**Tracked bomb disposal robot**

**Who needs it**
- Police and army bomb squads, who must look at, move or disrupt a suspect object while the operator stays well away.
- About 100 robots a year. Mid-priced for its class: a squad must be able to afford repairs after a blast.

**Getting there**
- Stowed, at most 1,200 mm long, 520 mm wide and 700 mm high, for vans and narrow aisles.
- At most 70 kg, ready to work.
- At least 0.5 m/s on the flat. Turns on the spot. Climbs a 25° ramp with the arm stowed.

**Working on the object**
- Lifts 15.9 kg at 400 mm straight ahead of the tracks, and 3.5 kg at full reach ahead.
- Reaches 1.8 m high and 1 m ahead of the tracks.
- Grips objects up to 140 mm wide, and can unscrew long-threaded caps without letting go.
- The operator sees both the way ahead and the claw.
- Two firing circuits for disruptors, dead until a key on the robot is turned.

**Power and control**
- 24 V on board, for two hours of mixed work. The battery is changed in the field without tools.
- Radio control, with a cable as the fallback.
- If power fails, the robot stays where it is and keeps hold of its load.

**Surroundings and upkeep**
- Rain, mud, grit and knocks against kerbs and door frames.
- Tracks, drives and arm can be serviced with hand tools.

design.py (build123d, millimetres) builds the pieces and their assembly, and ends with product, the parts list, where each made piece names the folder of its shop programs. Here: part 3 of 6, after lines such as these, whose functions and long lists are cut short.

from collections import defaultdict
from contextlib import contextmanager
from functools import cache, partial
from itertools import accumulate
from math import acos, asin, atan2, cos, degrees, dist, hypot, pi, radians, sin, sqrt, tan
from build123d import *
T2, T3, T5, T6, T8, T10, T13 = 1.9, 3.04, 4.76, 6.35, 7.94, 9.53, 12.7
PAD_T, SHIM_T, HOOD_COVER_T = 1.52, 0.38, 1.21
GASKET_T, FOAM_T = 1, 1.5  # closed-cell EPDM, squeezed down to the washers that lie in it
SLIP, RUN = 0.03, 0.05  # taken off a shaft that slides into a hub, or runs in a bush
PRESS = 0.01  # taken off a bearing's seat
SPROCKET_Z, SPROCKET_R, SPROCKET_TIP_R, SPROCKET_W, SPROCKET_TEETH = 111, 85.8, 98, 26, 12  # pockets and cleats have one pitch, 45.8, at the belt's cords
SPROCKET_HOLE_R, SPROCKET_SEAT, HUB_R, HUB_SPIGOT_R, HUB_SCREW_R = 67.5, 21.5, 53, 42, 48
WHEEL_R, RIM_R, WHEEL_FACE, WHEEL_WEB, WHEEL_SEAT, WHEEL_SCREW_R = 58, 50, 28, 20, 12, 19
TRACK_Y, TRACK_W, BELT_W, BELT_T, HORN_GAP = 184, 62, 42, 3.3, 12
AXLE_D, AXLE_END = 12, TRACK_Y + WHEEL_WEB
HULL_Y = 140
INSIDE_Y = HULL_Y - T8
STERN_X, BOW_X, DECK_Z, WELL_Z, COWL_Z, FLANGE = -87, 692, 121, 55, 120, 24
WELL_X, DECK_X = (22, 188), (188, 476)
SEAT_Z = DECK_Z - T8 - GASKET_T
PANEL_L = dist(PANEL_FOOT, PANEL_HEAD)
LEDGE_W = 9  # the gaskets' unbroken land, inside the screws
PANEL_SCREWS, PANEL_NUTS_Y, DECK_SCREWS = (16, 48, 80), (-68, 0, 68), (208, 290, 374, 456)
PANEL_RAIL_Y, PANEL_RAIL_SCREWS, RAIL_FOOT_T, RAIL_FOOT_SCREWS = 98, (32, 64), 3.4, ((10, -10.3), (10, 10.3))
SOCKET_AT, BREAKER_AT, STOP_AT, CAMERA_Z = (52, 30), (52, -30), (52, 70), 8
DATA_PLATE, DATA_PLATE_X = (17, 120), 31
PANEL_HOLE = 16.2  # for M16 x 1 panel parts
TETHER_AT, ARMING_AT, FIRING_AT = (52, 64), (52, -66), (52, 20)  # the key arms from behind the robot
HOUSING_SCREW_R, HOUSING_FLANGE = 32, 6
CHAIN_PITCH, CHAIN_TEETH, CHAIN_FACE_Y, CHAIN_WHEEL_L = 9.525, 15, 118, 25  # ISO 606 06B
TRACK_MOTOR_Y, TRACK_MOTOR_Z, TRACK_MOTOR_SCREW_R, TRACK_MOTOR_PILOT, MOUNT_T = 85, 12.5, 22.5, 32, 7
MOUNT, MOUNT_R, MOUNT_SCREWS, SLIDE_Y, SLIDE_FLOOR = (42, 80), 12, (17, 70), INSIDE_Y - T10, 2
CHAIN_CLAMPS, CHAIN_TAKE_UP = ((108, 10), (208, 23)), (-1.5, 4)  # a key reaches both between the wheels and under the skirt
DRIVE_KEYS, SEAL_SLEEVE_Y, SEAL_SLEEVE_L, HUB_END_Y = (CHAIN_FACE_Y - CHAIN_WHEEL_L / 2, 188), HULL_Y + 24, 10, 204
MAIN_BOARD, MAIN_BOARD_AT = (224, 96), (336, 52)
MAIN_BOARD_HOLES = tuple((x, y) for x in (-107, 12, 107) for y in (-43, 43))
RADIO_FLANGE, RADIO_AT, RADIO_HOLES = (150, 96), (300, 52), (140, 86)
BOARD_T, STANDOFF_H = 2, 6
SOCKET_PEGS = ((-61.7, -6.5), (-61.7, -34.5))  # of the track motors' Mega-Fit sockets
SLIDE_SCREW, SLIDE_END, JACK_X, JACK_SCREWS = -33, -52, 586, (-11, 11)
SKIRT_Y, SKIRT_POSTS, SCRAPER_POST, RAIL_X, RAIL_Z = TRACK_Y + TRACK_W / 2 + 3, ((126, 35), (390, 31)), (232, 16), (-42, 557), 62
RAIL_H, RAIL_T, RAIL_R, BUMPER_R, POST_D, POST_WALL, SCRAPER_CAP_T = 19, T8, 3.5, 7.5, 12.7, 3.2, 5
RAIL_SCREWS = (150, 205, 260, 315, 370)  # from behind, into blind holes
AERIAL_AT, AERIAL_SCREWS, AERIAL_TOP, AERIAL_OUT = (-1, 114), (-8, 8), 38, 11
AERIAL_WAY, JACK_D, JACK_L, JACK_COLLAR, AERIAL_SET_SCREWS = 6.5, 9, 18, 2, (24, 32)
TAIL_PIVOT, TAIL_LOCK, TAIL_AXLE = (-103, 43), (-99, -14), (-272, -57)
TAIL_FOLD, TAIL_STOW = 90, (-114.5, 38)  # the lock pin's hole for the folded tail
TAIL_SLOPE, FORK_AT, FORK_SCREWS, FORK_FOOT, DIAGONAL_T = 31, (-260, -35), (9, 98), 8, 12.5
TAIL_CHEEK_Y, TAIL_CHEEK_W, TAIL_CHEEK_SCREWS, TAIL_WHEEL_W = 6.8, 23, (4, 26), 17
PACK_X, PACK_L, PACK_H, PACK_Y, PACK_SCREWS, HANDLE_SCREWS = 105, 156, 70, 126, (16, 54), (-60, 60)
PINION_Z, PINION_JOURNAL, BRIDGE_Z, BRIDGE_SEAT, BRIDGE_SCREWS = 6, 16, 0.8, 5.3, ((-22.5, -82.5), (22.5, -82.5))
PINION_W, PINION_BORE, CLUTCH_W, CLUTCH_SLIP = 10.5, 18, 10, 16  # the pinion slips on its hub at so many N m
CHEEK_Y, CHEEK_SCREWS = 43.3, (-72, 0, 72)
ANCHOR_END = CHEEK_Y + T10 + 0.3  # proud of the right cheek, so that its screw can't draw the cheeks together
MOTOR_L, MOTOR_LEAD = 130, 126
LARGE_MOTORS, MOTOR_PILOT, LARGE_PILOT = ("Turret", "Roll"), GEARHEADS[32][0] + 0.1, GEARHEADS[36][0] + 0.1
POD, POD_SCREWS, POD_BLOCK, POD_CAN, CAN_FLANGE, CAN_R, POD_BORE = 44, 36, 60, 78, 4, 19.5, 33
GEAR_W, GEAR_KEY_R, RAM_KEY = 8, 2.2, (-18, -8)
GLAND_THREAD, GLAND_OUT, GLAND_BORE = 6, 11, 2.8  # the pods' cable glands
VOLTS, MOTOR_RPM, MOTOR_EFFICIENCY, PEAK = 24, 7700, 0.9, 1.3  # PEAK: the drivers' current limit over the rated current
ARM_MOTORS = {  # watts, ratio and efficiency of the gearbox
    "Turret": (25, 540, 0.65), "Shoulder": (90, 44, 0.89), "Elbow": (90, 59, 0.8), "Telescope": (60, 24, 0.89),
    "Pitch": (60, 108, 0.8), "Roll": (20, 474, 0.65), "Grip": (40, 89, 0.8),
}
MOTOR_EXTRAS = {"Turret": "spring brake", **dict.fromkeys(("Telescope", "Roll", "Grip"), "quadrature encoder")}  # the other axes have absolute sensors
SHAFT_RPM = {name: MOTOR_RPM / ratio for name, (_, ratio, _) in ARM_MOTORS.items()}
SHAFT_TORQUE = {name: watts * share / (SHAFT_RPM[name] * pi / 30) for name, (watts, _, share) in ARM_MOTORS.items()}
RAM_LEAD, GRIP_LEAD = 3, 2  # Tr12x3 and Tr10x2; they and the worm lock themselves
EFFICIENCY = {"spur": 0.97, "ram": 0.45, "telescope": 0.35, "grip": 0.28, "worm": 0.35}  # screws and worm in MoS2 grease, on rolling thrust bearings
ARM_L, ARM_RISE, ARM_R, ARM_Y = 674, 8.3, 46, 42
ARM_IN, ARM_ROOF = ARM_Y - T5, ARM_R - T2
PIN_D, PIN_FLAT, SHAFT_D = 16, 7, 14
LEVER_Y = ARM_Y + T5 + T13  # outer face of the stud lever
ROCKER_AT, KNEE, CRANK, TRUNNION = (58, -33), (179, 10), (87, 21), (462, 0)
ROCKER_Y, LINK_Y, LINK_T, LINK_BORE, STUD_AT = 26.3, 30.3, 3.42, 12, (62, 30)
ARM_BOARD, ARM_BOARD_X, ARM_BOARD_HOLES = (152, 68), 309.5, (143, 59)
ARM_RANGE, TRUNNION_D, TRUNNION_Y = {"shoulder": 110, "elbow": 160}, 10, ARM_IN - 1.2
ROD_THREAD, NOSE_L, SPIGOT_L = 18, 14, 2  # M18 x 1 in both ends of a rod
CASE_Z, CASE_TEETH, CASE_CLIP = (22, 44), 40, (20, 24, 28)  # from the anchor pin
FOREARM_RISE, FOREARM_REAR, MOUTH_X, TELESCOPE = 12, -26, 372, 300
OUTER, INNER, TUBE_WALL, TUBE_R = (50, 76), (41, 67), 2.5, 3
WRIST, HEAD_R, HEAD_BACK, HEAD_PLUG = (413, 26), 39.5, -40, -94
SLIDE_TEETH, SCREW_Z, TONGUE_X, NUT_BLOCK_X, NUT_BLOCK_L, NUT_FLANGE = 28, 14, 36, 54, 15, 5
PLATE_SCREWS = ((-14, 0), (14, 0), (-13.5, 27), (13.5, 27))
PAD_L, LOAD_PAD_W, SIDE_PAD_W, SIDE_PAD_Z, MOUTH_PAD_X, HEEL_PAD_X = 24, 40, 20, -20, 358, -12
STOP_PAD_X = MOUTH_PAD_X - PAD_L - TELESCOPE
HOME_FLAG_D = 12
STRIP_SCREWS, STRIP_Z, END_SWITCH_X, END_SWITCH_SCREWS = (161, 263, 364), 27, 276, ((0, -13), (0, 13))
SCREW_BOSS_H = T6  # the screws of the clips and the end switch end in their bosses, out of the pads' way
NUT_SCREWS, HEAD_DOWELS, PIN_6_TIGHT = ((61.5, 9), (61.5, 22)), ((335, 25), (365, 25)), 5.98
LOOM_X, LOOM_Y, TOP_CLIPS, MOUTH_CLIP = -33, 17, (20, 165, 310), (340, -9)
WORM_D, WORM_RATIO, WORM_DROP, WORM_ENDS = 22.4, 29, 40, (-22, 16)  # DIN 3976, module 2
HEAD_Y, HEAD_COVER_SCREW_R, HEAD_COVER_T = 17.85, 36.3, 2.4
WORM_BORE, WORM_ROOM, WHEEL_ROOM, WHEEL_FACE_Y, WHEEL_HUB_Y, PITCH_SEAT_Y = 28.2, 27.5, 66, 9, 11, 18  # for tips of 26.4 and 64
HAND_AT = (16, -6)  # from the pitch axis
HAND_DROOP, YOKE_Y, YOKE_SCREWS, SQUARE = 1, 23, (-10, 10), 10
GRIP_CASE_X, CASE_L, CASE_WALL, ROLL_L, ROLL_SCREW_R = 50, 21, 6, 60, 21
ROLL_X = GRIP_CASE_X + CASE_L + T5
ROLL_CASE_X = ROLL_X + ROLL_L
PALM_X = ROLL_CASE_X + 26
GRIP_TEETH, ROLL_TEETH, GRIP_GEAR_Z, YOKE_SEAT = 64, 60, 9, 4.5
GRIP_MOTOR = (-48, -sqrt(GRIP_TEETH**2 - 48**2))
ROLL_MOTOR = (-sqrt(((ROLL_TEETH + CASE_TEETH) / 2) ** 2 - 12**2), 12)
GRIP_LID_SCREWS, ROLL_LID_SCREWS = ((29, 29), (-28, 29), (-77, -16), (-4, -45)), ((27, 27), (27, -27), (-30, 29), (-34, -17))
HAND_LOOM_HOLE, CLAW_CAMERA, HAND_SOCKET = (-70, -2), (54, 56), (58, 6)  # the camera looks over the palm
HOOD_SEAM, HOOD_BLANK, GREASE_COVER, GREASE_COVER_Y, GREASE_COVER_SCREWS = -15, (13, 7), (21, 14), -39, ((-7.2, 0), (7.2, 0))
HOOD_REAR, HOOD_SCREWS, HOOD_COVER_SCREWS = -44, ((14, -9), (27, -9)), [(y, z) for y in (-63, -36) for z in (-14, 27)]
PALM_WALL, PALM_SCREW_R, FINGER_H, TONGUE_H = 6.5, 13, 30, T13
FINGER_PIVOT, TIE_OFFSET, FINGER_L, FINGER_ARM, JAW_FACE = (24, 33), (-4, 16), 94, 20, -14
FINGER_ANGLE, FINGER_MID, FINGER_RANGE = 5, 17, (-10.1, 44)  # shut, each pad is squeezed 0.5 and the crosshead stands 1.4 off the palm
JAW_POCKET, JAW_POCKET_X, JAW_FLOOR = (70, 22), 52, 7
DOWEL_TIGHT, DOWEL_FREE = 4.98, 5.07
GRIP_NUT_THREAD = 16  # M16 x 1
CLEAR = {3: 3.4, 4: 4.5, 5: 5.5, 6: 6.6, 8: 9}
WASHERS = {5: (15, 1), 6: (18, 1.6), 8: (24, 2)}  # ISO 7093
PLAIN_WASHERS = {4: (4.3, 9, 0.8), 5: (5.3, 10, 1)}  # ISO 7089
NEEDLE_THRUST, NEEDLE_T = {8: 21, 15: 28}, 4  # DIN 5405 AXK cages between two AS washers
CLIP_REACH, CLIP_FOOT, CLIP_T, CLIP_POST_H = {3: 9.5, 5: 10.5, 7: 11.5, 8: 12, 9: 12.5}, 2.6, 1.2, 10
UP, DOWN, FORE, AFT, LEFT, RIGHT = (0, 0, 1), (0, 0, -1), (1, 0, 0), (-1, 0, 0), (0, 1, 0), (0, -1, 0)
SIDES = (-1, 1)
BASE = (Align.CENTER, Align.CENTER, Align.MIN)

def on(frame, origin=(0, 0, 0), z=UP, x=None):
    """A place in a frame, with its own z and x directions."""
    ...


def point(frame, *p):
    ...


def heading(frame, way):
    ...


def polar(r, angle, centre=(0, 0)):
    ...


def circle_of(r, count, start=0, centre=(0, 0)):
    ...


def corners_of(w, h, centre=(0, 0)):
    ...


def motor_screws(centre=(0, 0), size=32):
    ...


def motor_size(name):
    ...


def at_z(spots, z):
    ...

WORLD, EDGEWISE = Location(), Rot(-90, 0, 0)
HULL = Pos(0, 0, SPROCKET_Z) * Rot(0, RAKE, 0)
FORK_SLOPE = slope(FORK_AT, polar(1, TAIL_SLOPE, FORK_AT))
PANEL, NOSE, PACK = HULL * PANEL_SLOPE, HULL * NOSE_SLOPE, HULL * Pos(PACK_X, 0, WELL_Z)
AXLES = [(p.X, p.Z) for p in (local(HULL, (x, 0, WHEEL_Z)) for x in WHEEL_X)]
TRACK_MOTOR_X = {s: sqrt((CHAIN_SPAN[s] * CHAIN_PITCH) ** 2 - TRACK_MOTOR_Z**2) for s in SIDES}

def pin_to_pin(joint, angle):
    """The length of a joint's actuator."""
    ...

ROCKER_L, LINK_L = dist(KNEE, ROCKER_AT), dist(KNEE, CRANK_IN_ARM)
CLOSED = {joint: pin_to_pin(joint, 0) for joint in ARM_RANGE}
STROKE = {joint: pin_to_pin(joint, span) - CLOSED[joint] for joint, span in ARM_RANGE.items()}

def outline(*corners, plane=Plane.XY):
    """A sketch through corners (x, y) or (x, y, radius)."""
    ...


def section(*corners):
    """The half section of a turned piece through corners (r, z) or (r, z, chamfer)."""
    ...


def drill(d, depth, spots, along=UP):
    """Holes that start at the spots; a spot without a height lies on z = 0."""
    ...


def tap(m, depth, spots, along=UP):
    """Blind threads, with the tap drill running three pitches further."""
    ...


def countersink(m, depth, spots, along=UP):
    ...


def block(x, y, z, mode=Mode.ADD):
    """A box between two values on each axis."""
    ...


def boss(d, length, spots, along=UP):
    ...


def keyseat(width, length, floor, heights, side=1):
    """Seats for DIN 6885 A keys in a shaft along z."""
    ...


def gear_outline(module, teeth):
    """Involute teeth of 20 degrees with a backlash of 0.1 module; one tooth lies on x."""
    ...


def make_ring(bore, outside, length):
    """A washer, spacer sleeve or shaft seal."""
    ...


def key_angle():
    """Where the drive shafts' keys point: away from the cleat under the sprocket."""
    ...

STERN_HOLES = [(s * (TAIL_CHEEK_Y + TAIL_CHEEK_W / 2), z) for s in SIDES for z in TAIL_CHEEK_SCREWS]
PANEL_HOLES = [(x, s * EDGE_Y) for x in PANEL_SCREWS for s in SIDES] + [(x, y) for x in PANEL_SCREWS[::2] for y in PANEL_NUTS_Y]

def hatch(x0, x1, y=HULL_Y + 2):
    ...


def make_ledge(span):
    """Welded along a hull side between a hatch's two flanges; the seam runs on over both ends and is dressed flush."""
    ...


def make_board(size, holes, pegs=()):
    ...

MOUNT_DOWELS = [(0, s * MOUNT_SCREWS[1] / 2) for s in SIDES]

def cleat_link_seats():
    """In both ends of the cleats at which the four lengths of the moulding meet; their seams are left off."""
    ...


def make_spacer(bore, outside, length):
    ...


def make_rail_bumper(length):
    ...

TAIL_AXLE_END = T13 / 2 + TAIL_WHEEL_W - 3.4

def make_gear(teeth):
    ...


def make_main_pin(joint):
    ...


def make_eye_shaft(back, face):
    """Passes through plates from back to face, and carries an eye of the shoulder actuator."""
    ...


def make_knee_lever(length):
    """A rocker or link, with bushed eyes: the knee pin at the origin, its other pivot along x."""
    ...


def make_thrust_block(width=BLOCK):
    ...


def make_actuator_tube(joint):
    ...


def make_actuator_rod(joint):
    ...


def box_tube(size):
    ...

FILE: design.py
@cache
def make_inner_tube():
    (wide, high), y = INNER, INNER[0] / 2
    with BuildPart() as tube:
        extrude(box_tube(INNER), amount=WRIST[0] + HEAD_BACK - FOREARM_REAR)
        with BuildSketch(Plane.XZ):  # passes the elbow pin
            with Locations((FOREARM_REAR, 0)):
                SlotCenterToCenter(-2 * FOREARM_REAR, PIN_D + 2)
        extrude(amount=y, both=True, mode=Mode.SUBTRACT)
        drill(10, wide, [(x, -y, SIDE_PAD_Z) for x in (HEEL_PAD_X, STOP_PAD_X)], LEFT)
        drill(HOME_FLAG_D, TUBE_WALL, [(END_SWITCH_X, -y, 0)], LEFT)
        drill(10, high, [(HEEL_PAD_X, 0, -high / 2)])
        for s in SIDES:
            countersink(3, TUBE_WALL, [(x, s * y, z) for x, z in NUT_SCREWS], (0, -s, 0))
        drill(PIN_6_TIGHT, wide, [(x, -y, z) for x, z in HEAD_DOWELS], LEFT)
    return tube.part


@cache
def make_pad(width):
    """Square-ended, so that two of them meet face to face at the end of the stroke."""
    with BuildPart() as pad:
        with BuildSketch():
            RectangleRounded(PAD_L, width, 1)
        extrude(amount=PAD_T)
        boss(10.08, 2.3 + SHIM_T, [(0, 0)], DOWN)
    return pad.part


@cache
def make_shim(width):
    """Picked from 0 to 0.9 for each pair of tubes, to leave 0.1 of play a side."""
    with BuildPart() as shim:
        with BuildSketch():
            RectangleRounded(PAD_L, width, 1)
            Circle(5.1, mode=Mode.SUBTRACT)
        extrude(amount=SHIM_T)
    return shim.part


@cache
def make_home_flag():
    """The only iron that passes the end switch: it lies under it when the telescope is in."""
    with BuildPart() as flag:
        with BuildSketch():
            Circle(HOME_FLAG_D / 2 - 0.1)
        extrude(amount=T2)
    return flag.part


@cache
def make_guide_strip():
    with BuildPart() as strip:  # stands 0.5 clear of the inner tube, and bears only under a side load
        extrude(hatch(STRIP_SCREWS[0] - 7, STRIP_SCREWS[-1] + 7, 4.5), amount=PAD_T)
        drill(3, PAD_T, [(x, 0) for x in STRIP_SCREWS])
    return strip.part


@cache
def make_crank_plate():
    with BuildPart() as plate:
        extrude(outline((-14, -14, 14), (24, -14, 14), (CRANK[0] + 16, CRANK[1] - 12, 8), (CRANK[0] + 16, CRANK[1] + 11, 8), (-14, CRANK[1] + 11, 14)), amount=T5)
        drill(PIN_D, T5, [(0, 0)])
        drill(LINK_BORE, T5, [CRANK])
    return plate.part


BORE_Z = INNER[1] / 2 - TUBE_WALL - 0.3  # half height of what goes into the inner tube


@cache
def make_elbow_block():
    with BuildPart() as elbow:
        with BuildSketch(Plane.XZ):
            Circle(ARM_R)
            with Locations((FOREARM_REAR, 0)):
                Rectangle(2 * ARM_R, 2 * ARM_R, align=(Align.MIN, Align.CENTER), mode=Mode.SUBTRACT)
        extrude(amount=OUTER[0] / 2, both=True)
        block((FOREARM_REAR, TONGUE_X), (-HEAD_Y + 0.25, HEAD_Y - 0.25), (-BORE_Z, BORE_Z))
        block((LOOM_X - 4.6, LOOM_X + 4.6), (LOOM_Y - 4.5, OUTER[0] / 2), (-ARM_R, ARM_R), Mode.SUBTRACT)  # the loom is laid in from the side
        with BuildSketch(Plane.XY.offset(-20)):  # and for the motor's lead
            SlotCenterPoint((TONGUE_X, LOOM_Y), (LOOM_X, LOOM_Y), 9)
        extrude(amount=-ARM_R, mode=Mode.SUBTRACT)
        drill(PIN_D, 2 * HEAD_Y, [(0, -HEAD_Y, 0)], LEFT)
        drill(SLIDE_TEETH + 3.2, 17, [(TONGUE_X, 0, s * SCREW_Z) for s in SIDES], AFT)
        tap(3, 8, [(TONGUE_X, y, z) for y, z in PLATE_SCREWS], AFT)
        drill(6, ARM_R, [(-ARM_R, 0, 0)], FORE)
        drill(CLEAR[6], 24, [(-ARM_R, 0, 0)], FORE)
    return elbow.part


@cache
def make_motor_plate(screw_hole, recess=0):
    motor = (0, -SCREW_Z)
    with BuildPart() as plate:
        extrude(outline((-17.5, -22, 2), (-9, -30.5, 2), (9, -30.5, 2), (17.5, -22, 2), (17.5, 30.5, 2), (-17.5, 30.5, 2)), amount=T10)
        drill(MOTOR_PILOT, T10, [motor])
        drill(screw_hole, T10, [(0, SCREW_Z)])
        if recess:  # for a needle thrust bearing
            drill(NEEDLE_THRUST[8] + 0.6, recess, [(0, SCREW_Z, T10)], DOWN)
        drill(CLEAR[3], T10, PLATE_SCREWS)
        countersink(3, T10, at_z(motor_screws(motor), T10), DOWN)
    return plate.part


@cache
def make_nut_block():
    with BuildPart() as nut:  # its width is milled to the bore of each lot of tube
        block((NUT_BLOCK_X, NUT_BLOCK_X + NUT_BLOCK_L), (-HEAD_Y - 0.1, HEAD_Y + 0.1), (3, BORE_Z))
        drill(ROD_THREAD, NUT_BLOCK_L, [(NUT_BLOCK_X, 0, SCREW_Z)], FORE)
        for s in SIDES:
            tap(3, 6.5, [(x, s * (HEAD_Y + 0.1), z) for x, z in NUT_SCREWS], (0, -s, 0))
    return nut.part


# Wrist

*HEAD_COVER_HOLES, HEAD_CLIP = circle_of(HEAD_COVER_SCREW_R, 6, -40)[:5]  # none over the worm
ENCODER_LEAD, WORM_FLOOR, WORM_SLEEVE_L = polar(28, 155), WORM_ENDS[1] + NEEDLE_T + 0.1, WORM_ENDS[0] - NEEDLE_T - 0.1 - HEAD_PLUG


@cache
def make_wrist_head():
    axis, right, bore = -WRIST[1], -HEAD_Y - HEAD_COVER_T, (HEAD_PLUG, 0, -WORM_DROP)
    with BuildPart() as head:
        with BuildSketch(Plane.XZ.offset(-HEAD_Y)):
            Circle(HEAD_R)
            add(outline((HEAD_BACK, axis - INNER[1] / 2), (23, -57, 5), (32, -46, 5), polar(HEAD_R, -10), polar(HEAD_R, 155), (HEAD_BACK, axis + INNER[1] / 2)))
        extrude(amount=HEAD_Y - right)
        block((HEAD_PLUG, HEAD_BACK), (-HEAD_Y, HEAD_Y), (axis - BORE_Z, axis + BORE_Z))
        for d, floor in ((WHEEL_ROOM, -WHEEL_HUB_Y), (28 - PRESS, -PITCH_SEAT_Y), (22, right)):  # wheel, 6902 bearing and shaft
            drill(d, HEAD_Y - floor, [(0, HEAD_Y, 0)], RIGHT)
        way = outline((HEAD_PLUG, axis - 36), (HEAD_PLUG, axis - 24.5), (-23, axis - 24.5, 6), (-11, axis - 36), plane=Plane.XZ.offset(-HEAD_Y))
        extrude(way, amount=5.35, mode=Mode.SUBTRACT)  # for the motor's lead
        for d, floor in ((WORM_BORE, WORM_ENDS[0] + 0.5), (WORM_ROOM, WORM_FLOOR), (10, WORM_FLOOR + 8.5)):
            drill(d, floor - HEAD_PLUG, [bore], FORE)
        drill(13, HEAD_BACK + 2.5 - HEAD_PLUG, [(HEAD_PLUG, 0, axis + SCREW_Z)], FORE)
        drill(PIN_6_TIGHT, 2 * HEAD_Y, [(x - WRIST[0], HEAD_Y, axis + z) for x, z in HEAD_DOWELS], RIGHT)
        tap(3, 8.5, [(HEAD_PLUG, y, axis + z) for y, z in PLATE_SCREWS], FORE)
        tap(3, 7, [(x, HEAD_Y, z) for x, z in HEAD_COVER_HOLES], RIGHT)
        tap(4, 7, [(HEAD_CLIP[0], HEAD_Y, HEAD_CLIP[1])], RIGHT)
    return head.part


@cache
def make_head_cover():
    top, web, seat, spigot = HEAD_Y + HEAD_COVER_T, HEAD_Y - SPIGOT_L, (28 - PRESS) / 2, WHEEL_ROOM / 2 - SLIP
    with BuildPart() as cover:
        revolve(section((seat, WHEEL_HUB_Y, 0.3), (17.4, WHEEL_HUB_Y, 0.5), (17.4, web), (spigot, web, 0.5), (spigot, HEAD_Y), (HEAD_R, HEAD_Y), (HEAD_R, top, 0.4), (11, top),
                        (11, PITCH_SEAT_Y), (seat, PITCH_SEAT_Y)))
        drill(CLEAR[3], top, [(x, -z) for x, z in (*HEAD_COVER_HOLES, ENCODER_LEAD)])
        drill(4.2, top, [(HEAD_CLIP[0], -HEAD_CLIP[1])])
    return cover.part


@cache
def make_pitch_shaft():
    end, hub = YOKE_Y + T8 - 0.3, WHEEL_HUB_Y - RUN
    with BuildPart() as shaft:
        revolve(section((0, -YOKE_Y), (7.5, -YOKE_Y), (7.5, -hub), (10 - SLIP / 2, -hub, 0.6), (10 - SLIP / 2, hub, 0.6), (7.5, hub), (7.5, YOKE_Y), (0, YOKE_Y)))
        Box(SQUARE - RUN, SQUARE - RUN, 2 * end)
        for s in SIDES:
            keyseat(6, 20, 6.5, [0], s)
        for s in SIDES:
            tap(5, 11, [(0, 0, s * end)], (0, 0, -s))
    return shaft.part


@cache
def make_yoke_cheek():
    ahead, up = HAND_AT
    with BuildPart() as cheek:
        extrude(outline((-18, -17, 16), (ahead + GRIP_CASE_X, up - 18), (ahead + GRIP_CASE_X, up + 18), (-18, 19, 16)), amount=T8)
        Box(SQUARE, SQUARE, T8, align=BASE, mode=Mode.SUBTRACT)
        drill(4, T8, [(ahead + x, up + z) for x, z in HOOD_SCREWS])
        tap(4, 13, [(ahead + GRIP_CASE_X, up + z, T8 / 2) for z in YOKE_SCREWS], AFT)
    return cheek.part


YOKE_HOLES = [(s * (YOKE_Y + T8 / 2), z) for s in SIDES for z in YOKE_SCREWS]
GRIP_CASE = [(37, 37, 10), (-52, 37, 24), (-85, -4, 24), (-85, -79.5, 34), (-25, -79.5, 30), (37, -34, 10)]
ROLL_CASE = [(35, 35, 10), (-73, 37, 24), (-73, -6, 20), (-16, -35, 24), (35, -35, 10)]
ROLL_CASE_TOP = (Vector(ROLL_CASE[0][:2]) - Vector(ROLL_CASE[1][:2])).normalized()
GREASE_SEAT = on(WORLD, Vector(*ROLL_CASE[0][:2], CASE_L / 2) + ROLL_CASE_TOP * (GREASE_COVER_Y - ROLL_CASE[0][0]), Vector(UP).cross(ROLL_CASE_TOP), UP)


@cache
def make_grip_case():
    with BuildPart() as case:
        extrude(outline(*GRIP_CASE), amount=CASE_L)
        drill(GRIP_TEETH + 4, CASE_L, at_z([(0, 0), GRIP_MOTOR], CASE_WALL))
        drill(POD_BORE - 2, CASE_L, [ROLL_MOTOR])
        drill(9, CASE_L, [HAND_LOOM_HOLE])
        drill(MOTOR_PILOT, CASE_WALL, [GRIP_MOTOR])
        drill(CLEAR[3], CASE_WALL, motor_screws(GRIP_MOTOR))
        drill(4, CASE_WALL, corners_of(POD_SCREWS, POD_SCREWS, GRIP_MOTOR))
        drill(CLEAR[4], CASE_WALL, YOKE_HOLES)
        drill(8, CASE_WALL, at_z(YOKE_HOLES, YOKE_SEAT))
        drill(15, CASE_WALL, [(0, 0, CASE_WALL / 2)])  # room for the screw's nut
        countersink(4, CASE_L, GRIP_LID_SCREWS)
    return case.part


@cache
def make_grip_lid():
    (inner, top), (outer, low) = CLAW_CAMERA, HAND_SOCKET
    wing = [(37, low - 14, 4), (outer + 14, low - 14, 12), (outer + 14, top + 14, 16), (inner - 12, top + 14, 12), (24, 37, 6)]
    with BuildPart() as lid:
        extrude(outline(*GRIP_CASE[1:], *wing), amount=T5)
        drill(30, T5, [(0, 0)])
        drill(POD_BORE - 2, T5, [ROLL_MOTOR])
        drill(9, T5, [HAND_LOOM_HOLE])
        drill(PANEL_HOLE, T5, [CLAW_CAMERA, HAND_SOCKET])
        drill(4, T5, GRIP_LID_SCREWS)
        countersink(4, T5, circle_of(ROLL_SCREW_R, 4, 45))
    return lid.part


@cache
def make_roll_housing():
    seat = (32 - PRESS) / 2
    with BuildPart() as housing:  # seats for two 6804 bearings
        revolve(section((seat, 0, 0.3), (26, 0, 0.5), (26, ROLL_L, 0.5), (seat, ROLL_L, 0.3), (seat, ROLL_L - 7), (14.6, ROLL_L - 7), (14.6, 7), (seat, 7)))
        tap(4, 9, circle_of(ROLL_SCREW_R, 4, 45))
        tap(4, 9, at_z(circle_of(ROLL_SCREW_R, 4, 45), ROLL_L), DOWN)
    return housing.part


@cache
def make_roll_case():
    with BuildPart() as case:
        extrude(outline(*ROLL_CASE), amount=CASE_L)
        drill(ROLL_TEETH + 4, CASE_L, [(0, 0, CASE_WALL)])
        drill(CASE_TEETH + 4, CASE_L, [(*ROLL_MOTOR, CASE_WALL)])
        drill(30, CASE_WALL, [(0, 0)])
        drill(LARGE_PILOT, CASE_WALL, [ROLL_MOTOR])
        drill(CLEAR[3], CASE_WALL, motor_screws(ROLL_MOTOR, 36))
        countersink(4, CASE_WALL, at_z(circle_of(ROLL_SCREW_R, 4, 45), CASE_WALL), DOWN)
        tap(3, 8, at_z(ROLL_LID_SCREWS, CASE_L), DOWN)
        tap(3, 6, [point(GREASE_SEAT, *spot) for spot in GREASE_COVER_SCREWS], heading(GREASE_SEAT, DOWN))
        drill(4.5, 9, [GREASE_SEAT.position], heading(GREASE_SEAT, DOWN))
    return case.part


@cache
def make_grease_cover():
    with BuildPart() as cover:
        with BuildSketch():
            RectangleRounded(*GREASE_COVER, 3)
        extrude(amount=T2)
        drill(CLEAR[3], T2, GREASE_COVER_SCREWS)
    return cover.part


@cache
def make_roll_lid():
    with BuildPart() as lid:
        extrude(outline(*ROLL_CASE), amount=T3)
        drill(36.8, T3, [(0, 0)])
        drill(CLEAR[3], T3, ROLL_LID_SCREWS)
    return lid.part


SPINDLE_REAR, ROLL_GEAR_X = GRIP_CASE_X + GRIP_GEAR_Z + GEAR_W + NEEDLE_T + 0.1, ROLL_CASE_X + 10

@cache
def make_roll_spindle():
    with BuildPart() as spindle:  # groove for DIN 471 20
        revolve(section((5, SPINDLE_REAR), (10, SPINDLE_REAR, 0.5), (10, ROLL_X - 1.3), (9.5, ROLL_X - 1.3), (9.5, ROLL_X), (10, ROLL_X), (10, ROLL_CASE_X), (12, ROLL_CASE_X),
                        (12, ROLL_GEAR_X), (18, ROLL_GEAR_X), (18, PALM_X, 0.5), (5, PALM_X)))
        extrude(Pos(0, 0, ROLL_GEAR_X) * gear_outline(1, ROLL_TEETH), amount=GEAR_W, dir=UP)
        drill(10, GEAR_W, [(0, 0, ROLL_GEAR_X)])
        tap(4, 11, at_z(circle_of(PALM_SCREW_R, 4, 45), PALM_X), DOWN)
    return spindle.part


HOOD_Y = (-80, -YOKE_Y - T8)


@cache
def make_wrist_hood():
    out, inner = HOOD_Y
    with BuildPart() as hood:
        extrude(outline((HOOD_REAR, inner), (HOOD_REAR, out + 12, 3), (-30, out, 8), (GRIP_CASE_X - 0.3, out, 2), (GRIP_CASE_X - 0.3, inner), plane=Plane.XY.offset(-19)), amount=51)
        extrude(outline((HOOD_REAR + 2.5, inner), (HOOD_REAR + 2.5, out + 13), (-29, out + 2.5), (GRIP_CASE_X - 2.8, out + 2.5), (GRIP_CASE_X - 2.8, inner), plane=Plane.XY.offset(-16.5)), amount=46, mode=Mode.SUBTRACT)
        block((GRIP_CASE_X - 3, GRIP_CASE_X), (ROLL_MOTOR[0], inner), (ROLL_MOTOR[1] - 16, ROLL_MOTOR[1] + 16), Mode.SUBTRACT)
        drill(32, 3, [(GRIP_CASE_X, *ROLL_MOTOR)], AFT)
        drill(8, 3, [(GRIP_CASE_X, *HAND_LOOM_HOLE)], AFT)
        block((HOOD_SEAM, HOOD_SEAM + 1), (out, out + 0.6), (-19, 32), Mode.SUBTRACT)
        boss(7, 4, [(HOOD_BLANK[0], out + 1, HOOD_BLANK[1])], LEFT)
        drill(2.5, 5, [(HOOD_BLANK[0], out, HOOD_BLANK[1])], LEFT)
        block((HOOD_REAR, HOOD_REAR + 3), (-62, -37), (-8, 21), Mode.SUBTRACT)
        boss(7, 8, [(HOOD_REAR, y, z) for y, z in HOOD_COVER_SCREWS], FORE)
        drill(2.5, 8, [(HOOD_REAR, y, z) for y, z in HOOD_COVER_SCREWS], FORE)
        boss(9, inner - out - 1, [(x, inner, z) for x, z in HOOD_SCREWS], RIGHT)
        drill(CLEAR[4], inner - out, [(x, inner, z) for x, z in HOOD_SCREWS], RIGHT)
    return hood.part


@cache
def make_hood_cover():
    with BuildPart() as cover:
        extrude(outline((-67, -18.5, 2), (-31.5, -18.5, 2), (-31.5, 31.5, 2), (-67, 31.5, 2)), amount=HOOD_COVER_T)
        drill(3.5, HOOD_COVER_T, HOOD_COVER_SCREWS)
        drill(CLEAR[6], HOOD_COVER_T, [(GRIP_MOTOR[0], 0)])
    return cover.part


# Claw

TIE_PIVOT = (FINGER_PIVOT[0] + TIE_OFFSET[0], FINGER_PIVOT[1] + TIE_OFFSET[1])
FINGER_PIN = polar(FINGER_ARM, -90 - FINGER_MID)


@cache
def make_palm():
    with BuildPart() as palm:
        extrude(outline((0, -44, 4), (12, -56, 6), (28, -56, 6), (33, -36, 8), (33, 36, 8), (28, 56, 6), (12, 56, 6), (0, 44, 4)), amount=20, both=True)
        block((PALM_WALL, 34), (-57, 57), (-FINGER_H / 2 - 0.2, FINGER_H / 2 + 0.2), Mode.SUBTRACT)
        drill(15.5, PALM_WALL, [(0, 0)], FORE)
        countersink(4, PALM_WALL, [(PALM_WALL, y, z) for y, z in circle_of(PALM_SCREW_R, 4, 45)], AFT)
        drill(DOWEL_TIGHT, 40, [(x, s * y, -20) for x, y in (FINGER_PIVOT, TIE_PIVOT) for s in SIDES])
    return palm.part


@cache
def make_crosshead():
    quarter = [(18.5, 7), (7.2, 7, 2.5), (4.2, 10, 2)]
    half = quarter + [(-c[0], *c[1:]) for c in quarter[::-1]]
    with BuildPart() as crosshead:
        extrude(outline(*half, *[(-c[0], -c[1], *c[2:]) for c in half], plane=Plane.YZ), amount=7, both=True)
        with BuildSketch():
            with Locations(*[(0, s * 17) for s in SIDES]):
                SlotCenterToCenter(10, 5.1, rotation=90)
        extrude(amount=7, both=True, mode=Mode.SUBTRACT)
        drill(GRIP_NUT_THREAD, 14, [(-7, 0, 0)], FORE)
    return crosshead.part


@cache
def make_finger():
    with BuildPart() as finger:
        with BuildSketch() as shape:
            with Locations((FINGER_L / 2, 0)):
                SlotCenterToCenter(FINGER_L, 14)
            SlotCenterPoint((FINGER_PIN[0] / 2, FINGER_PIN[1] / 2), FINGER_PIN, 11)
            fillet([shape.vertices().sort_by_distance(p)[0] for p in ((4, -7, 0), (-6.5, -2.5, 0))], 4)
        extrude(amount=FINGER_H / 2, both=True)
        block((-20, 12), (-30, -7), (-7.2, 7.2), Mode.SUBTRACT)  # forks round the crosshead
        for s in SIDES:
            block((FINGER_L - 19, FINGER_L + 7), (-7, 7), (s * TONGUE_H / 2, s * FINGER_H / 2), Mode.SUBTRACT)
        drill(DOWEL_FREE, FINGER_H, at_z([(0, 0), (FINGER_L, 0)], -FINGER_H / 2))
        drill(DOWEL_TIGHT, FINGER_H, [(*FINGER_PIN, -FINGER_H / 2)])
    return finger.part


@cache
def make_tie_link():
    with BuildPart() as link:
        with BuildSketch():
            with Locations((FINGER_L / 2, 0)):
                SlotCenterToCenter(FINGER_L, 10)
        extrude(amount=TONGUE_H / 2, both=True)
        drill(DOWEL_FREE, TONGUE_H, at_z([(0, 0), (FINGER_L, 0)], -TONGUE_H / 2))
    return link.part


@cache
def make_jaw():
    with BuildPart() as jaw:
        extrude(outline((-7, JAW_FACE, 7), (92, JAW_FACE, 1), (92, -2, 6), (6, 23, 12), (-13, 23, 6)), amount=FINGER_H / 2, both=True)
        block((-14, 10), (JAW_FACE, 24), (-TONGUE_H / 2 - 0.2, TONGUE_H / 2 + 0.2), Mode.SUBTRACT)
        with BuildSketch(Plane.XZ.offset(-JAW_FACE - JAW_FLOOR)):
            with Locations((JAW_POCKET_X, 0)):
                RectangleRounded(*JAW_POCKET, 7)
        extrude(amount=-FINGER_H, mode=Mode.SUBTRACT)
        drill(DOWEL_TIGHT, FINGER_H, at_z([(0, 0), TIE_OFFSET], -FINGER_H / 2))
    return jaw.part


@cache
def make_jaw_pad():
    with BuildPart() as pad:
        with BuildSketch():
            RectangleRounded(74, FINGER_H - 2, 3)
        extrude(amount=3)
    return pad.part


# Sizes of the pieces that share a shape

make_axle_spacer = partial(make_spacer, AXLE_D + 0.2, 17, 2 * WHEEL_SEAT)
make_idler_spacer = partial(make_spacer, AXLE_D + 0.2, 17, 2 * WHEEL_SEAT - T8)
make_skirt_post = partial(make_ring, POST_D - 2 * POST_WALL, POST_D, SKIRT_Y - HULL_Y)
make_elbow_spacer = partial(make_spacer, PIN_D + 0.2, 24, 6.4)
make_worm_sleeve = partial(make_spacer, 17, WORM_BORE - SLIP, WORM_SLEEVE_L)
make_chain_wheel_spacer = partial(make_spacer, 15.2, 19, SLIDE_Y + SLIDE_FLOOR - CHAIN_FACE_Y - 0.2)
make_tolerance_ring = partial(make_ring, PINION_JOURNAL - 2 * RUN, PINION_BORE + RUN, CLUTCH_W)  # the room of its waves
make_scraper_cap = partial(make_spacer, CLEAR[6], 18, SCRAPER_CAP_T)
make_screw_boss = partial(make_ring, 4, 11, SCREW_BOSS_H)
make_roll_motor_sleeve = partial(make_spacer, 36.2, 2 * CAN_R, ROLL_L)
make_deck_ledge = partial(make_ledge, DECK_X[1] - DECK_X[0])
make_panel_ledge = partial(make_ledge, PANEL_L)
make_main_board = partial(make_board, MAIN_BOARD, MAIN_BOARD_HOLES, SOCKET_PEGS)
make_arm_board = partial(make_board, ARM_BOARD, tuple(corners_of(*ARM_BOARD_HOLES)))
make_rear_bumper = partial(make_rail_bumper, 38)
make_front_bumper = partial(make_rail_bumper, 14)
make_gear_28 = partial(make_gear, SLIDE_TEETH)
make_gear_40 = partial(make_gear, CASE_TEETH)
make_gear_64 = partial(make_gear, GRIP_TEETH)
make_shoulder_pin = partial(make_main_pin, "shoulder")
make_elbow_pin = partial(make_main_pin, "elbow")
make_trunnion_block = partial(make_thrust_block, 2 * TRUNNION_Y)
make_shoulder_tube = partial(make_actuator_tube, "shoulder")
make_elbow_tube = partial(make_actuator_tube, "elbow")
make_shoulder_rod = partial(make_actuator_rod, "shoulder")
make_elbow_rod = partial(make_actuator_rod, "elbow")
make_telescope_plate = partial(make_motor_plate, 10, NEEDLE_T - 1)
make_pitch_plate = partial(make_motor_plate, 13)
make_slide_pad = partial(make_pad, SIDE_PAD_W)
make_load_pad = partial(make_pad, LOAD_PAD_W)
make_pad_shim = partial(make_shim, SIDE_PAD_W)
make_load_pad_shim = partial(make_shim, LOAD_PAD_W)
make_rocker = partial(make_knee_lever, ROCKER_L)
make_link = partial(make_knee_lever, LINK_L)
make_anchor_shaft = partial(make_eye_shaft, -ANCHOR_END, CHEEK_Y + T10)
make_actuator_stud = partial(make_eye_shaft, ARM_IN + 0.5, LEVER_Y)

# Assembly: each copy's place, body and step
# Cap screws are class 12.9, the shoulder hub's 10.9, the others A2-70. Every thread gets threadlocker, which also closes the hull's tapped holes,
# and what covers its other holes is bedded in sealant; only threads that carry a drive's torque are listed as glued

PLACES, BODIES, STEPS, MOVING, ONWARD = defaultdict(list), defaultdict(list), [[]], ["hull"], []
JOINS, JOINTS, LOOPS, COUPLES, STOPS, DRIVES, NAMED, CLIPS, LEADS = [], [], [], [], [], [], {}, {}, {}
HANDED = {-1: "right", 1: "left"}


def copy_of(piece, place, body=None):
    PLACES[piece].append(place)
    BODIES[body or MOVING[-1]].append(name := f"{piece}-{len(PLACES[piece])}")
    return name


def place_of(name):
    piece, _, number = name.rpartition("-")
    return PLACES[piece][int(number) - 1]


def step(copies, way=UP, travel=40, **how):
    """way is where the copies come from, in the first one's own frame."""
    out = heading(place_of(copies[0]), way)
    if ONWARD and not how:
        how = {"path": [out * travel, *ONWARD]}
    STEPS[-1].append({"put": copies, **(how or {"from": out, "travel": travel})})
    return copies


def put(piece, place, way=UP, travel=40, body=None, **joined):
    name = step([copy_of(piece, place, body)], way, travel)[0]
    JOINS.extend([name, other, how] for how, other in joined.items())
    return name


@contextmanager
def moving(body):
    MOVING.append(body)
    yield
    MOVING.pop()


@contextmanager
def reached_by(frame, *moves):
    """For copies that are put inside something: the rest of their way out."""
    ONWARD.extend(heading(frame, move) for move in moves)
    yield
    ONWARD.clear()


def through_hatch(x):
    return reached_by(HULL, (sum(DECK_X) / 2 - x, 0, 0), (0, 0, 160))


@contextmanager
def group(name, way=UP, travel=80, **how):
    STEPS.append([])
    yield
    steps = STEPS.pop()
    STEPS[-1] += [{"group": name, "steps": steps}, {"put": ["@" + name], **(how or {"from": way, "travel": travel})}]


def screws(kind, m, length, frame, spots=((0, 0),), z=0, flip=False, travel=0):
    places = [on(frame, (x, y, z), DOWN if flip else UP) for x, y in spots]
    return step([copy_of(f"{kind} screw M{m}x{length}", p) for p in places], travel=travel or length + 2)


def circlip(d, place, way=UP, travel=6, body=None):
    put(f"Circlip {d}", place * Pos(0, 0, 0.05), way, travel, body)


def end_screw(m, length, place):
    put(f"Washer M{m}", place, travel=6)
    screws("Button", m, length, place, z=WASHERS[m][1])


def bearing(name, place, inner, outer, way=UP, travel=30):
    return step([copy_of(f"Bearing {name} {ring} ring", place, body) for ring, body in (("outer", outer), ("inner", inner))], way, travel)


def needle_thrust(bore, seat, way=UP, travel=20):
    put(f"Needle thrust bearing {bore}", seat * Pos(0, 0, RUN), way, travel)


def joint(name, parent, place, kind="hinge", moves=None, **more):
    JOINTS.append({"name": name, "type": kind, "on": parent, "moves": moves or name, "at": place.position, "axis": heading(place, UP), **more})


def pinned(a, b, place, **more):
    LOOPS.append({"between": [a, b], "at": place.position, "axis": heading(place, UP), **more})


def couple(follows, drive, between, ratio=None, **how):
    COUPLES.append({"follows": follows, "drive": drive, "between": between, **({"ratio": ratio} if ratio else {}), **how})


def drive(name, motor, rated, peak, speed, **more):
    DRIVES.append({"joint": name, "by": motor, "rated": rated, "peak": peak, "speed": speed, **more})


def geared(name, motor, ratio, share, mean_ratio=None, **more):
    kind = motor[0].split()[0]
    torque = SHAFT_TORQUE[kind] * ratio * share
    drive(name, motor, int(torque), int(PEAK * torque), round(6 * SHAFT_RPM[kind] / (mean_ratio or ratio), 1), **more)


def screwed(name, motor, screw_lead, **more):
    kind = motor[0].split()[0]
    force = SHAFT_TORQUE[kind] * 2000 * pi / screw_lead * EFFICIENCY["spur"] * EFFICIENCY[name]
    drive(name, motor, int(force), int(PEAK * force), round(SHAFT_RPM[kind] * screw_lead / 60, 1), **more)


def rammed(name, motor, share):
    """Rated where the actuator's lever is shortest, at an end of the range; the speed is the mean."""
    span = ARM_RANGE[name]
    per_degree = min(pin_to_pin(name, end + 0.5) - pin_to_pin(name, end - 0.5) for end in (0, span))
    geared(name, motor, 360 * per_degree / RAM_LEAD, share * EFFICIENCY["ram"], 360 * STROKE[name] / span / RAM_LEAD)


def outward(frame, side, spot, y):
    """On the side given, y from the middle, with z pointing away from the middle."""
    return on(frame, (spot[0], side * y, spot[1]), (0, side, 0))


def upright(frame, side, y, t):
    """For a plate drawn as seen from the right, that lies from y to y + t on the side given."""
    return on(frame, (0, y + t if side > 0 else -y, 0), RIGHT)


def side_screws(kind, m, length, frame, side, spots, y):
    return screws(kind, m, length, on(frame, z=RIGHT), spots, -side * y, side > 0)


def meshed(teeth, mate_teeth, mate_angle):
    """The turn of a gear that lies at mate_angle from an unturned mate."""
    return Rot(0, 0, mate_angle + 180 + 180 / teeth + mate_angle * mate_teeth / teeth)


def clip(name, seat, d, washer=False, through=0):
    """Screwed into its seat, or bolted through a thin one."""
    loop, top = on(seat, (CLIP_REACH[d], 0, 0), UP, AFT), seat * Pos(0, 0, CLIP_FOOT)
    CLIPS[name] = {"by": put(f"Cable clip {d}", loop, travel=12), "at": point(loop, 0, 0, d / 2 + CLIP_T), "along": heading(seat, LEFT)}
    if washer:
        put("Plain washer M4", top, travel=12)
    if through:
        screws("Button", 4, round(through) + 8, seat, z=-through, flip=True)
        put("Lock nut", top * Rot(0, 0, 30), travel=12)
    else:
        screws("Button", 4, 8, top, z=PLAIN_WASHERS[4][2] * washer)


def lead(name, unit, place, at, out, row=None):
    """A unit's own lead or, with a row, its solder tags, which get their wires and sleeves before the unit is covered."""
    two_tags = name.capitalize() in ARM_MOTORS.keys() - MOTOR_EXTRAS.keys()
    tags = {"by": "solder", "row": heading(place, row), "pitch": 3.5 if two_tags else 1.1, "after": unit} if row else {}
    LEADS[name] = {"on": unit, "by": "lead", "at": point(place, *at), "out": heading(place, out), **tags}


def gear_motor(name, face, rotor, wall, turn=Rot(0, 0, 0), head="Button", travel=30):
    motor = step([copy_of(f"{name.capitalize()} motor", face), copy_of(f"{name.capitalize()} motor shaft", face * turn, rotor)], DOWN, travel)
    screws(head, 3, 10 if wall < 7 else 16, face, motor_screws(size=motor_size(name)), wall)
    joint(rotor, MOVING[-1], face)
    lead(name, motor[0], face, (13, 0, -MOTOR_LEAD), FORE, UP)
    return motor


def pod(name, face, turn=180):
    """The motor's cable is drawn through the gland as the can goes on."""
    seat = on(face, z=DOWN)
    gland = on(seat, (CAN_R, 0, MOTOR_LEAD), FORE)
    put("Motor block", seat * Rot(0, 0, turn), travel=MOTOR_L + 5)
    put("Breather", on(seat * Rot(0, 0, turn), (0, POD / 2, POD_BLOCK / 2), LEFT), travel=6)
    put("Motor can", seat * Pos(0, 0, POD_BLOCK), travel=POD_CAN)
    CLIPS[f"{name} gland"] = hold(gland, (0, 0, GLAND_OUT - 1.5), UP, by=put("Cable gland", gland, travel=8))
    screws("Cap", 4, 70, seat, corners_of(POD_SCREWS, POD_SCREWS), POD_BLOCK + CAN_FLANGE)


def fit_clinch_nuts(sheet, x, t):
    for y in PANEL_NUTS_Y:
        put("Clinch nut", on(PANEL, (x, y, -t), DOWN), travel=5, press=sheet)


def fit_gasket(piece, seat, holes):
    put(piece, seat * Pos(0, 0, (GASKET_T - FOAM_T) / 2))
    step([copy_of("Plain washer M5", seat * Pos(*spot)) for spot in holes])


def fit_hull():
    belly = put("Belly", HULL)
    fit_clinch_nuts(belly, PANEL_SCREWS[0], T3)
    sides = [put(f"Hull side {HANDED[s]}", upright(HULL, s, INSIDE_Y, T8), (0, 0, -s), weld=belly) for s in SIDES]  # TIG
    with group("well", heading(HULL, UP), 100):
        well = put("Battery well", HULL)
        fit_clinch_nuts(well, PANEL_SCREWS[-1], T2)
    nose = put("Nose deck", HULL, travel=100, weld=belly)
    JOINS.extend([sheet, side, "weld"] for sheet in (well, nose) for side in sides)
    for piece, middle in (("Deck ledge", HULL * Pos(sum(DECK_X) / 2, 0, SEAT_Z)), ("Panel ledge", PANEL * Pos(PANEL_L / 2, 0))):
        for s, side in zip(SIDES, sides):
            put(piece, middle * Pos(0, s * (INSIDE_Y - LEDGE_W / 2), -T3), weld=side)


def fit_tail():
    stern = on(HULL, (STERN_X + T3, 0, 0), FORE)
    for s in SIDES:
        put("Tail cheek", upright(HULL, s, TAIL_CHEEK_Y, TAIL_CHEEK_W), AFT)
    with through_hatch(STERN_X):
        put("Stern plate", stern)
        screws("Cap", 6, 20, stern, STERN_HOLES, T5)
    with moving("tail"):
        with group("tail", heading(HULL, AFT)):
            frame = put("Tail frame", upright(HULL, 1, -T13 / 2, T13))
            put("Tether fork", upright(HULL, 1, -T8 / 2, T8), LEFT)
            for x, length in zip(FORK_SCREWS, (14, 30)):
                screws("Cap", 4, length, HULL * FORK_SLOPE, [(x, 0)], FORK_FOOT)
            put("Lock nut", on(HULL * FORK_SLOPE, (FORK_SCREWS[1], 0, -DIAGONAL_T), DOWN), travel=12)
            put("Tail axle", outward(HULL, -1, TAIL_AXLE, 0), press=frame)
            for s in SIDES:
                hub = outward(HULL, s, TAIL_AXLE, T13 / 2 + 0.3)
                put("Tail wheel", hub, body=f"{HANDED[s]} tail wheel")
                end_screw(5, 10, outward(HULL, s, TAIL_AXLE, TAIL_AXLE_END))
        put("Dowel 8x50", outward(HULL, -1, TAIL_PIVOT, -25), travel=60, press=frame)
    lock = outward(HULL, -1, TAIL_LOCK, TAIL_CHEEK_Y + TAIL_CHEEK_W)
    put("Lock pin", lock, travel=70, body="tail lock")
    joint("tail lock", "hull", lock, "slide", range=[0, 70], comes_out=True)  # its own ball detent keeps it in
    joint("tail", "hull", outward(HULL, 1, TAIL_PIVOT, 0), range=[0, TAIL_FOLD], after={"tail lock": 70}, holds_by="hand")  # folded, it is locked by the same pin at TAIL_STOW
    STOPS.append({"joint": "tail", "at": TAIL_FOLD, "between": [frame, "Belly-1"]})
    for s in SIDES:
        joint(f"{HANDED[s]} tail wheel", "tail", outward(HULL, s, TAIL_AXLE, T13))


def drive_shaft_place(s):
    x, z = polar(1, key_angle())
    return on(WORLD, (0, 0, SPROCKET_Z), (0, s, 0), (x, 0, z))


def fit_drive_shaft(s):
    name, axis, keyed = f"{HANDED[s]} track", outward(HULL, s, (0, 0), 0), drive_shaft_place(s)
    with group(name + " bearings", (0, s, 0)):
        housing = put("Bearing housing", axis * Pos(0, 0, HULL_Y))
        put("Shaft seal", axis * Pos(0, 0, HULL_Y + 26), press=housing)
        for y in (12, 0):
            bearing("6004", axis * Pos(0, 0, HULL_Y + y), name, "hull", DOWN)
        NAMED[name + " shaft"] = put("Drive shaft", keyed, DOWN, 70, body=name)
        put("Key 6x20", on(keyed, (6.5, 0, DRIVE_KEYS[0]), FORE, UP), body=name)
    for spot in circle_of(HOUSING_SCREW_R, 2):
        put("Dowel 5x12", axis * Pos(*spot, HULL_Y + HOUSING_FLANGE - 12), press=f"Hull side {HANDED[s]}-1")
    screws("Cap", 5, 14, axis, circle_of(HOUSING_SCREW_R, 4, 45), HULL_Y + HOUSING_FLANGE)
    with moving(name), through_hatch(0):
        NAMED[name] = put("Drive chain wheel", on(keyed, (0, 0, CHAIN_FACE_Y), DOWN), travel=30)
        end_screw(8, 16, on(keyed, (0, 0, CHAIN_FACE_Y - CHAIN_WHEEL_L), DOWN))


def fit_track_motor(s):
    name, motor_at = f"{HANDED[s]} track", (TRACK_MOTOR_X[s], TRACK_MOTOR_Z)
    chain = on(HULL, (0, s * (CHAIN_FACE_Y - 2.65), 0), RIGHT, (motor_at[0], 0, motor_at[1]))
    face = outward(HULL, s, motor_at, TRACK_MOTOR_Y)
    shaft = on(WORLD, face.position, (0, s, 0), heading(drive_shaft_place(s), AFT))
    slide = outward(HULL, s, motor_at, SLIDE_Y)
    with group(name + " motor", path=[heading(HULL, move) for move in ((0, -s * 2, 0), (265 - motor_at[0], 0, 0), (0, -s * 10, 0), (0, 0, 160))]):
        mount = put("Motor mount", face)
        for spot in MOUNT_DOWELS:
            put("Dowel 5x12", slide * Pos(*spot, -7), press=mount)
        motor = step([copy_of("Track motor", face), copy_of("Track motor shaft", shaft, name + " motor")], DOWN, 50)
        screws("Button", 5, 16, face, circle_of(TRACK_MOTOR_SCREW_R, 4, 45), MOUNT_T)
        with moving(name + " motor"):
            pinion = put("Motor chain wheel", on(shaft, (0, 0, CHAIN_FACE_Y - TRACK_MOTOR_Y), DOWN), DOWN)
            put("Chain wheel spacer", shaft * Pos(0, 0, CHAIN_FACE_Y - TRACK_MOTOR_Y))
        with group(name + " slide", (0, s, 0), 30):
            plate = put(f"Motor slide {HANDED[s]}", slide)
            JOINS.append([bearing("6902", slide * Pos(0, 0, SLIDE_FLOOR), name + " motor", "hull")[0], plate, "press"])
        screws("Sunk", 4, 20, slide, corners_of(*MOUNT_SCREWS), T10)
    for spot in CHAIN_CLAMPS:  # loosened, their heads are levered forward to tension the chain
        end_screw(8, 20, outward(HULL, s, spot, HULL_Y))
    links = step([copy_of(f"Chain {HANDED[s]}", chain)], in_place="opened")[0]
    joint(name, "hull", on(HULL, (0, s * TRACK_Y, 0), LEFT))
    joint(name + " motor", "hull", on(HULL, (motor_at[0], s * TRACK_MOTOR_Y, motor_at[1]), LEFT))
    couple(name + " motor", name, [pinion, NAMED[name]], belt=links)
    drive(name, motor, 20, 40, 390, brake=True)
    lead(name, motor[0], HULL * Pos(motor_at[0], s * (TRACK_MOTOR_Y - 167), motor_at[1]) * Rot(0, -50 * (s < 0), 0), (26, 0, 0), FORE)


def fit_wheel_half(name, half, place, s):
    with group(f"{name} {half} half", (0, s, 0)), moving(name):
        disc = put("Wheel disc", place)
        tyre = put("Tyre", place * Pos(0, 0, (WHEEL_FACE + HORN_GAP / 2) / 2), glue=disc)
        JOINS.append([bearing("6001", place * Pos(0, 0, WHEEL_SEAT), "hull", name)[0], disc, "press"])
    return tyre


def fit_inner_wheel(s, k):
    name, middle = f"{HANDED[s]} wheel {k + 1}", outward(HULL, s, AXLES[k], TRACK_Y)
    back, foot = on(middle, z=DOWN), outward(HULL, s, AXLES[k], HULL_Y)
    if AXLES[k] is AXLES[-1]:
        put("Tension slide", foot, travel=70)
        end_screw(6, 16, foot * Pos(SLIDE_SCREW, 0, T8))
        put("Idler spacer", foot * Pos(0, 0, T8), travel=70)
        with group(name + " jack", (0, s, 0), 30):
            put("Jack block", outward(HULL, s, (JACK_X, 0), HULL_Y))
            screws("Set", 6, 40, on(HULL, (AXLES[k][0] + SLIDE_END - 40, s * (HULL_Y + 6), 0), AFT))
            put("Nut M6", on(HULL, (JACK_X + 6, s * (HULL_Y + 6), 0), FORE, UP), travel=22)
        side_screws("Button", 5, 20, HULL, s, [(JACK_X, z) for z in JACK_SCREWS], HULL_Y + 12)
    else:
        put("Axle spacer", foot, travel=70)
    NAMED[name] = [fit_wheel_half(name, "inner", back, s)]
    put("Axle spacer", middle * Pos(0, 0, -WHEEL_SEAT), travel=45)


def fit_outer_wheel(s, k):
    name, middle = f"{HANDED[s]} wheel {k + 1}", outward(HULL, s, AXLES[k], TRACK_Y)
    NAMED[name].append(fit_wheel_half(name, "outer", middle, s))
    end_screw(6, 12, middle * Pos(0, 0, WHEEL_WEB))
    with moving(name):
        put("Wheel cap", middle * Pos(0, 0, WHEEL_WEB))
        screws("Button", 4, 35, middle, circle_of(WHEEL_SCREW_R, 3, 90), WHEEL_WEB + 4)
    joint(name, "hull", on(HULL, (AXLES[k][0], s * TRACK_Y, AXLES[k][1]), LEFT))


def fit_running_gear(s):
    name, keyed = f"{HANDED[s]} track", drive_shaft_place(s)
    outer, inner = keyed * Pos(0, 0, TRACK_Y + HORN_GAP / 2), on(keyed, (0, 0, TRACK_Y - HORN_GAP / 2), DOWN)
    with moving(name):
        put("Seal sleeve", keyed * Pos(0, 0, SEAL_SLEEVE_Y), travel=45, glue=NAMED[name + " shaft"])
        put("Key 6x20", on(keyed, (6.5, 0, DRIVE_KEYS[1]), FORE, UP))
        with group(name + " hub", (0, s, 0)):
            put("Sprocket hub", keyed)
            halves = [put("Sprocket half", inner)]
            screws("Button", 4, 30, inner, circle_of(HUB_SCREW_R, 6, 15), SPROCKET_SEAT)
        end_screw(8, 16, keyed * Pos(0, 0, HUB_END_Y))
    for k in range(len(AXLES)):
        fit_inner_wheel(s, k)
    with group(f"{HANDED[s]} belt", (0, s, 0), 80):
        middle = on(WORLD, (0, s * TRACK_Y, 0), RIGHT)
        carcass = put("Track carcass", middle)
        track = step([copy_of("Track", middle)], in_place="poured")[0]
        JOINS.append([track, carcass, "overmould"])
        for seat in cleat_link_seats():
            put("Cleat link", middle * seat, travel=14, press=track)
    with moving(name):
        halves.append(put("Sprocket half", outer))
        put("Hub cover", outer * Pos(0, 0, SPROCKET_SEAT))
        screws("Button", 4, 35, outer, circle_of(HUB_SCREW_R, 6, 15), SPROCKET_SEAT + T3)
    for k in range(len(AXLES)):
        fit_outer_wheel(s, k)
        couple(f"{HANDED[s]} wheel {k + 1}", name, [NAMED[f"{HANDED[s]} wheel {k + 1}"][k % 2], halves[k % 2]], belt=track)
    for spot in (*SKIRT_POSTS, SCRAPER_POST):
        put("Skirt post", outward(HULL, s, spot, HULL_Y), travel=80)
    put("Scraper cap", outward(HULL, s, SCRAPER_POST, SKIRT_Y))
    side_screws("Cap", 6, 90, HULL, s, [SCRAPER_POST], SKIRT_Y + SCRAPER_CAP_T)
    rail = HULL * Pos(0, s * (SKIRT_Y + T3 + RAIL_T / 2), RAIL_Z)
    with group(f"{HANDED[s]} skirt", (0, s, 0), 30):
        put(f"Skirt {HANDED[s]}", upright(HULL, s, SKIRT_Y, T3))
        put("Side rail", on(rail, z=(0, 0, s)), LEFT)
        side_screws("Sunk", 3, 6, HULL, -s, [(x, RAIL_Z) for x in RAIL_SCREWS], -SKIRT_Y)
        for piece, x, way in (("Rear bumper", RAIL_X[0], -1), ("Front bumper", RAIL_X[1], 1)):
            end = on(rail, (x, 0, 0), (way, 0, 0), (0, 0, -s * way))
            put(piece, end, LEFT)
            screws("Cap", 3, 12, end, z=5)
    step([copy_of("Washer M6", outward(HULL, s, spot, SKIRT_Y + T3)) for spot in SKIRT_POSTS])
    side_screws("Cap", 6, 90, HULL, s, SKIRT_POSTS, SKIRT_Y + T3 + WASHERS[6][1])


def panel_part(piece, place, wall, *onward):
    name = put(piece, place)
    with reached_by(HULL, *onward):
        put("Panel nut", on(place, (0, 0, -wall), DOWN), travel=34 if piece in ("Stop button", "Arming switch") else 13)
    return name


def fit_board(piece, seat, holes, *onward):
    put(piece, seat, travel=30)
    with reached_by(HULL, *onward):
        screws("Button", 3, 6, seat, holes, BOARD_T)


FUSE_HOLDER = PACK * Pos(60, -7, T2 + 6)
RADIO = outward(HULL, 1, RADIO_AT, -INSIDE_Y)
PANEL_FACE, PACK_LID = PANEL * Pos(0, 0, GASKET_T + T3), PACK * Pos(0, 0, PACK_H + T2)


def fit_electrics():
    wall = outward(HULL, -1, MAIN_BOARD_AT, -INSIDE_Y)
    step([copy_of("Standoff", wall * Pos(*spot)) for spot in MAIN_BOARD_HOLES], travel=25)
    fit_board("Main board", wall * Pos(0, 0, STANDOFF_H), MAIN_BOARD_HOLES, (0, -50, 0), (0, 0, 160))
    put("Radio", RADIO)
    screws("Button", 3, 6, RADIO, corners_of(*RADIO_HOLES), 2, travel=25)
    panel_part("Stop button", NOSE * Pos(*STOP_AT), T2, (-120, 0, 0), (0, 0, 120))
    panel_part("Firing socket", NOSE * Pos(*FIRING_AT), T2, (-120, 0, 0), (0, 0, 120))
    for s, aerial in zip(SIDES, ("Video aerial", "Data aerial")):
        base = on(HULL, (AERIAL_AT[0], s * HULL_Y, AERIAL_AT[1]), UP, (s, 0, 0))
        put("Aerial block", base, LEFT)
        side_screws("Button", 4, 30, HULL, s, [(AERIAL_AT[0] + x, AERIAL_AT[1]) for x in AERIAL_SCREWS], HULL_Y + 2 * AERIAL_OUT)
        jack = base * Pos(0, AERIAL_OUT, AERIAL_TOP)
        lead(aerial, put("Aerial jack", jack), jack, (0, 0, -JACK_L), DOWN)
        screws("Set", 4, 8, on(base, z=FORE), [(AERIAL_OUT, z) for z in AERIAL_SET_SCREWS], (JACK_D - RUN) / 2 + 8)
        put(aerial, jack * Pos(0, 0, JACK_COLLAR))
    fit_gasket("Panel gasket", PANEL, PANEL_HOLES)
    with group("rear panel", heading(PANEL, UP), 50):
        put("Data plate", PANEL_FACE * Pos(DATA_PLATE_X, 0), glue=put("Rear panel", PANEL * Pos(0, 0, GASKET_T)))
        for s in SIDES:
            put("Panel rail", PANEL_FACE * Pos(0, s * PANEL_RAIL_Y))
            screws("Button", 4, 10, PANEL, [(x, s * PANEL_RAIL_Y) for x in PANEL_RAIL_SCREWS], GASKET_T, True)
            screws("Button", 3, 6, PANEL_FACE * Pos(0, s * PANEL_RAIL_Y), RAIL_FOOT_SCREWS, RAIL_FOOT_T)
        panel_part("Tether socket", PANEL_FACE * Pos(*TETHER_AT), T3)
        panel_part("Arming switch", PANEL_FACE * Pos(*ARMING_AT), T3)
        panel_part("Power socket", PANEL_FACE * Pos(*SOCKET_AT), T3)
        put("Breaker", on(PANEL_FACE, (*BREAKER_AT, -T3), UP, LEFT), DOWN)
        put("Panel nut", PANEL_FACE * Pos(*BREAKER_AT))
    screws("Button", 4, 10, PANEL_FACE, PANEL_HOLES)
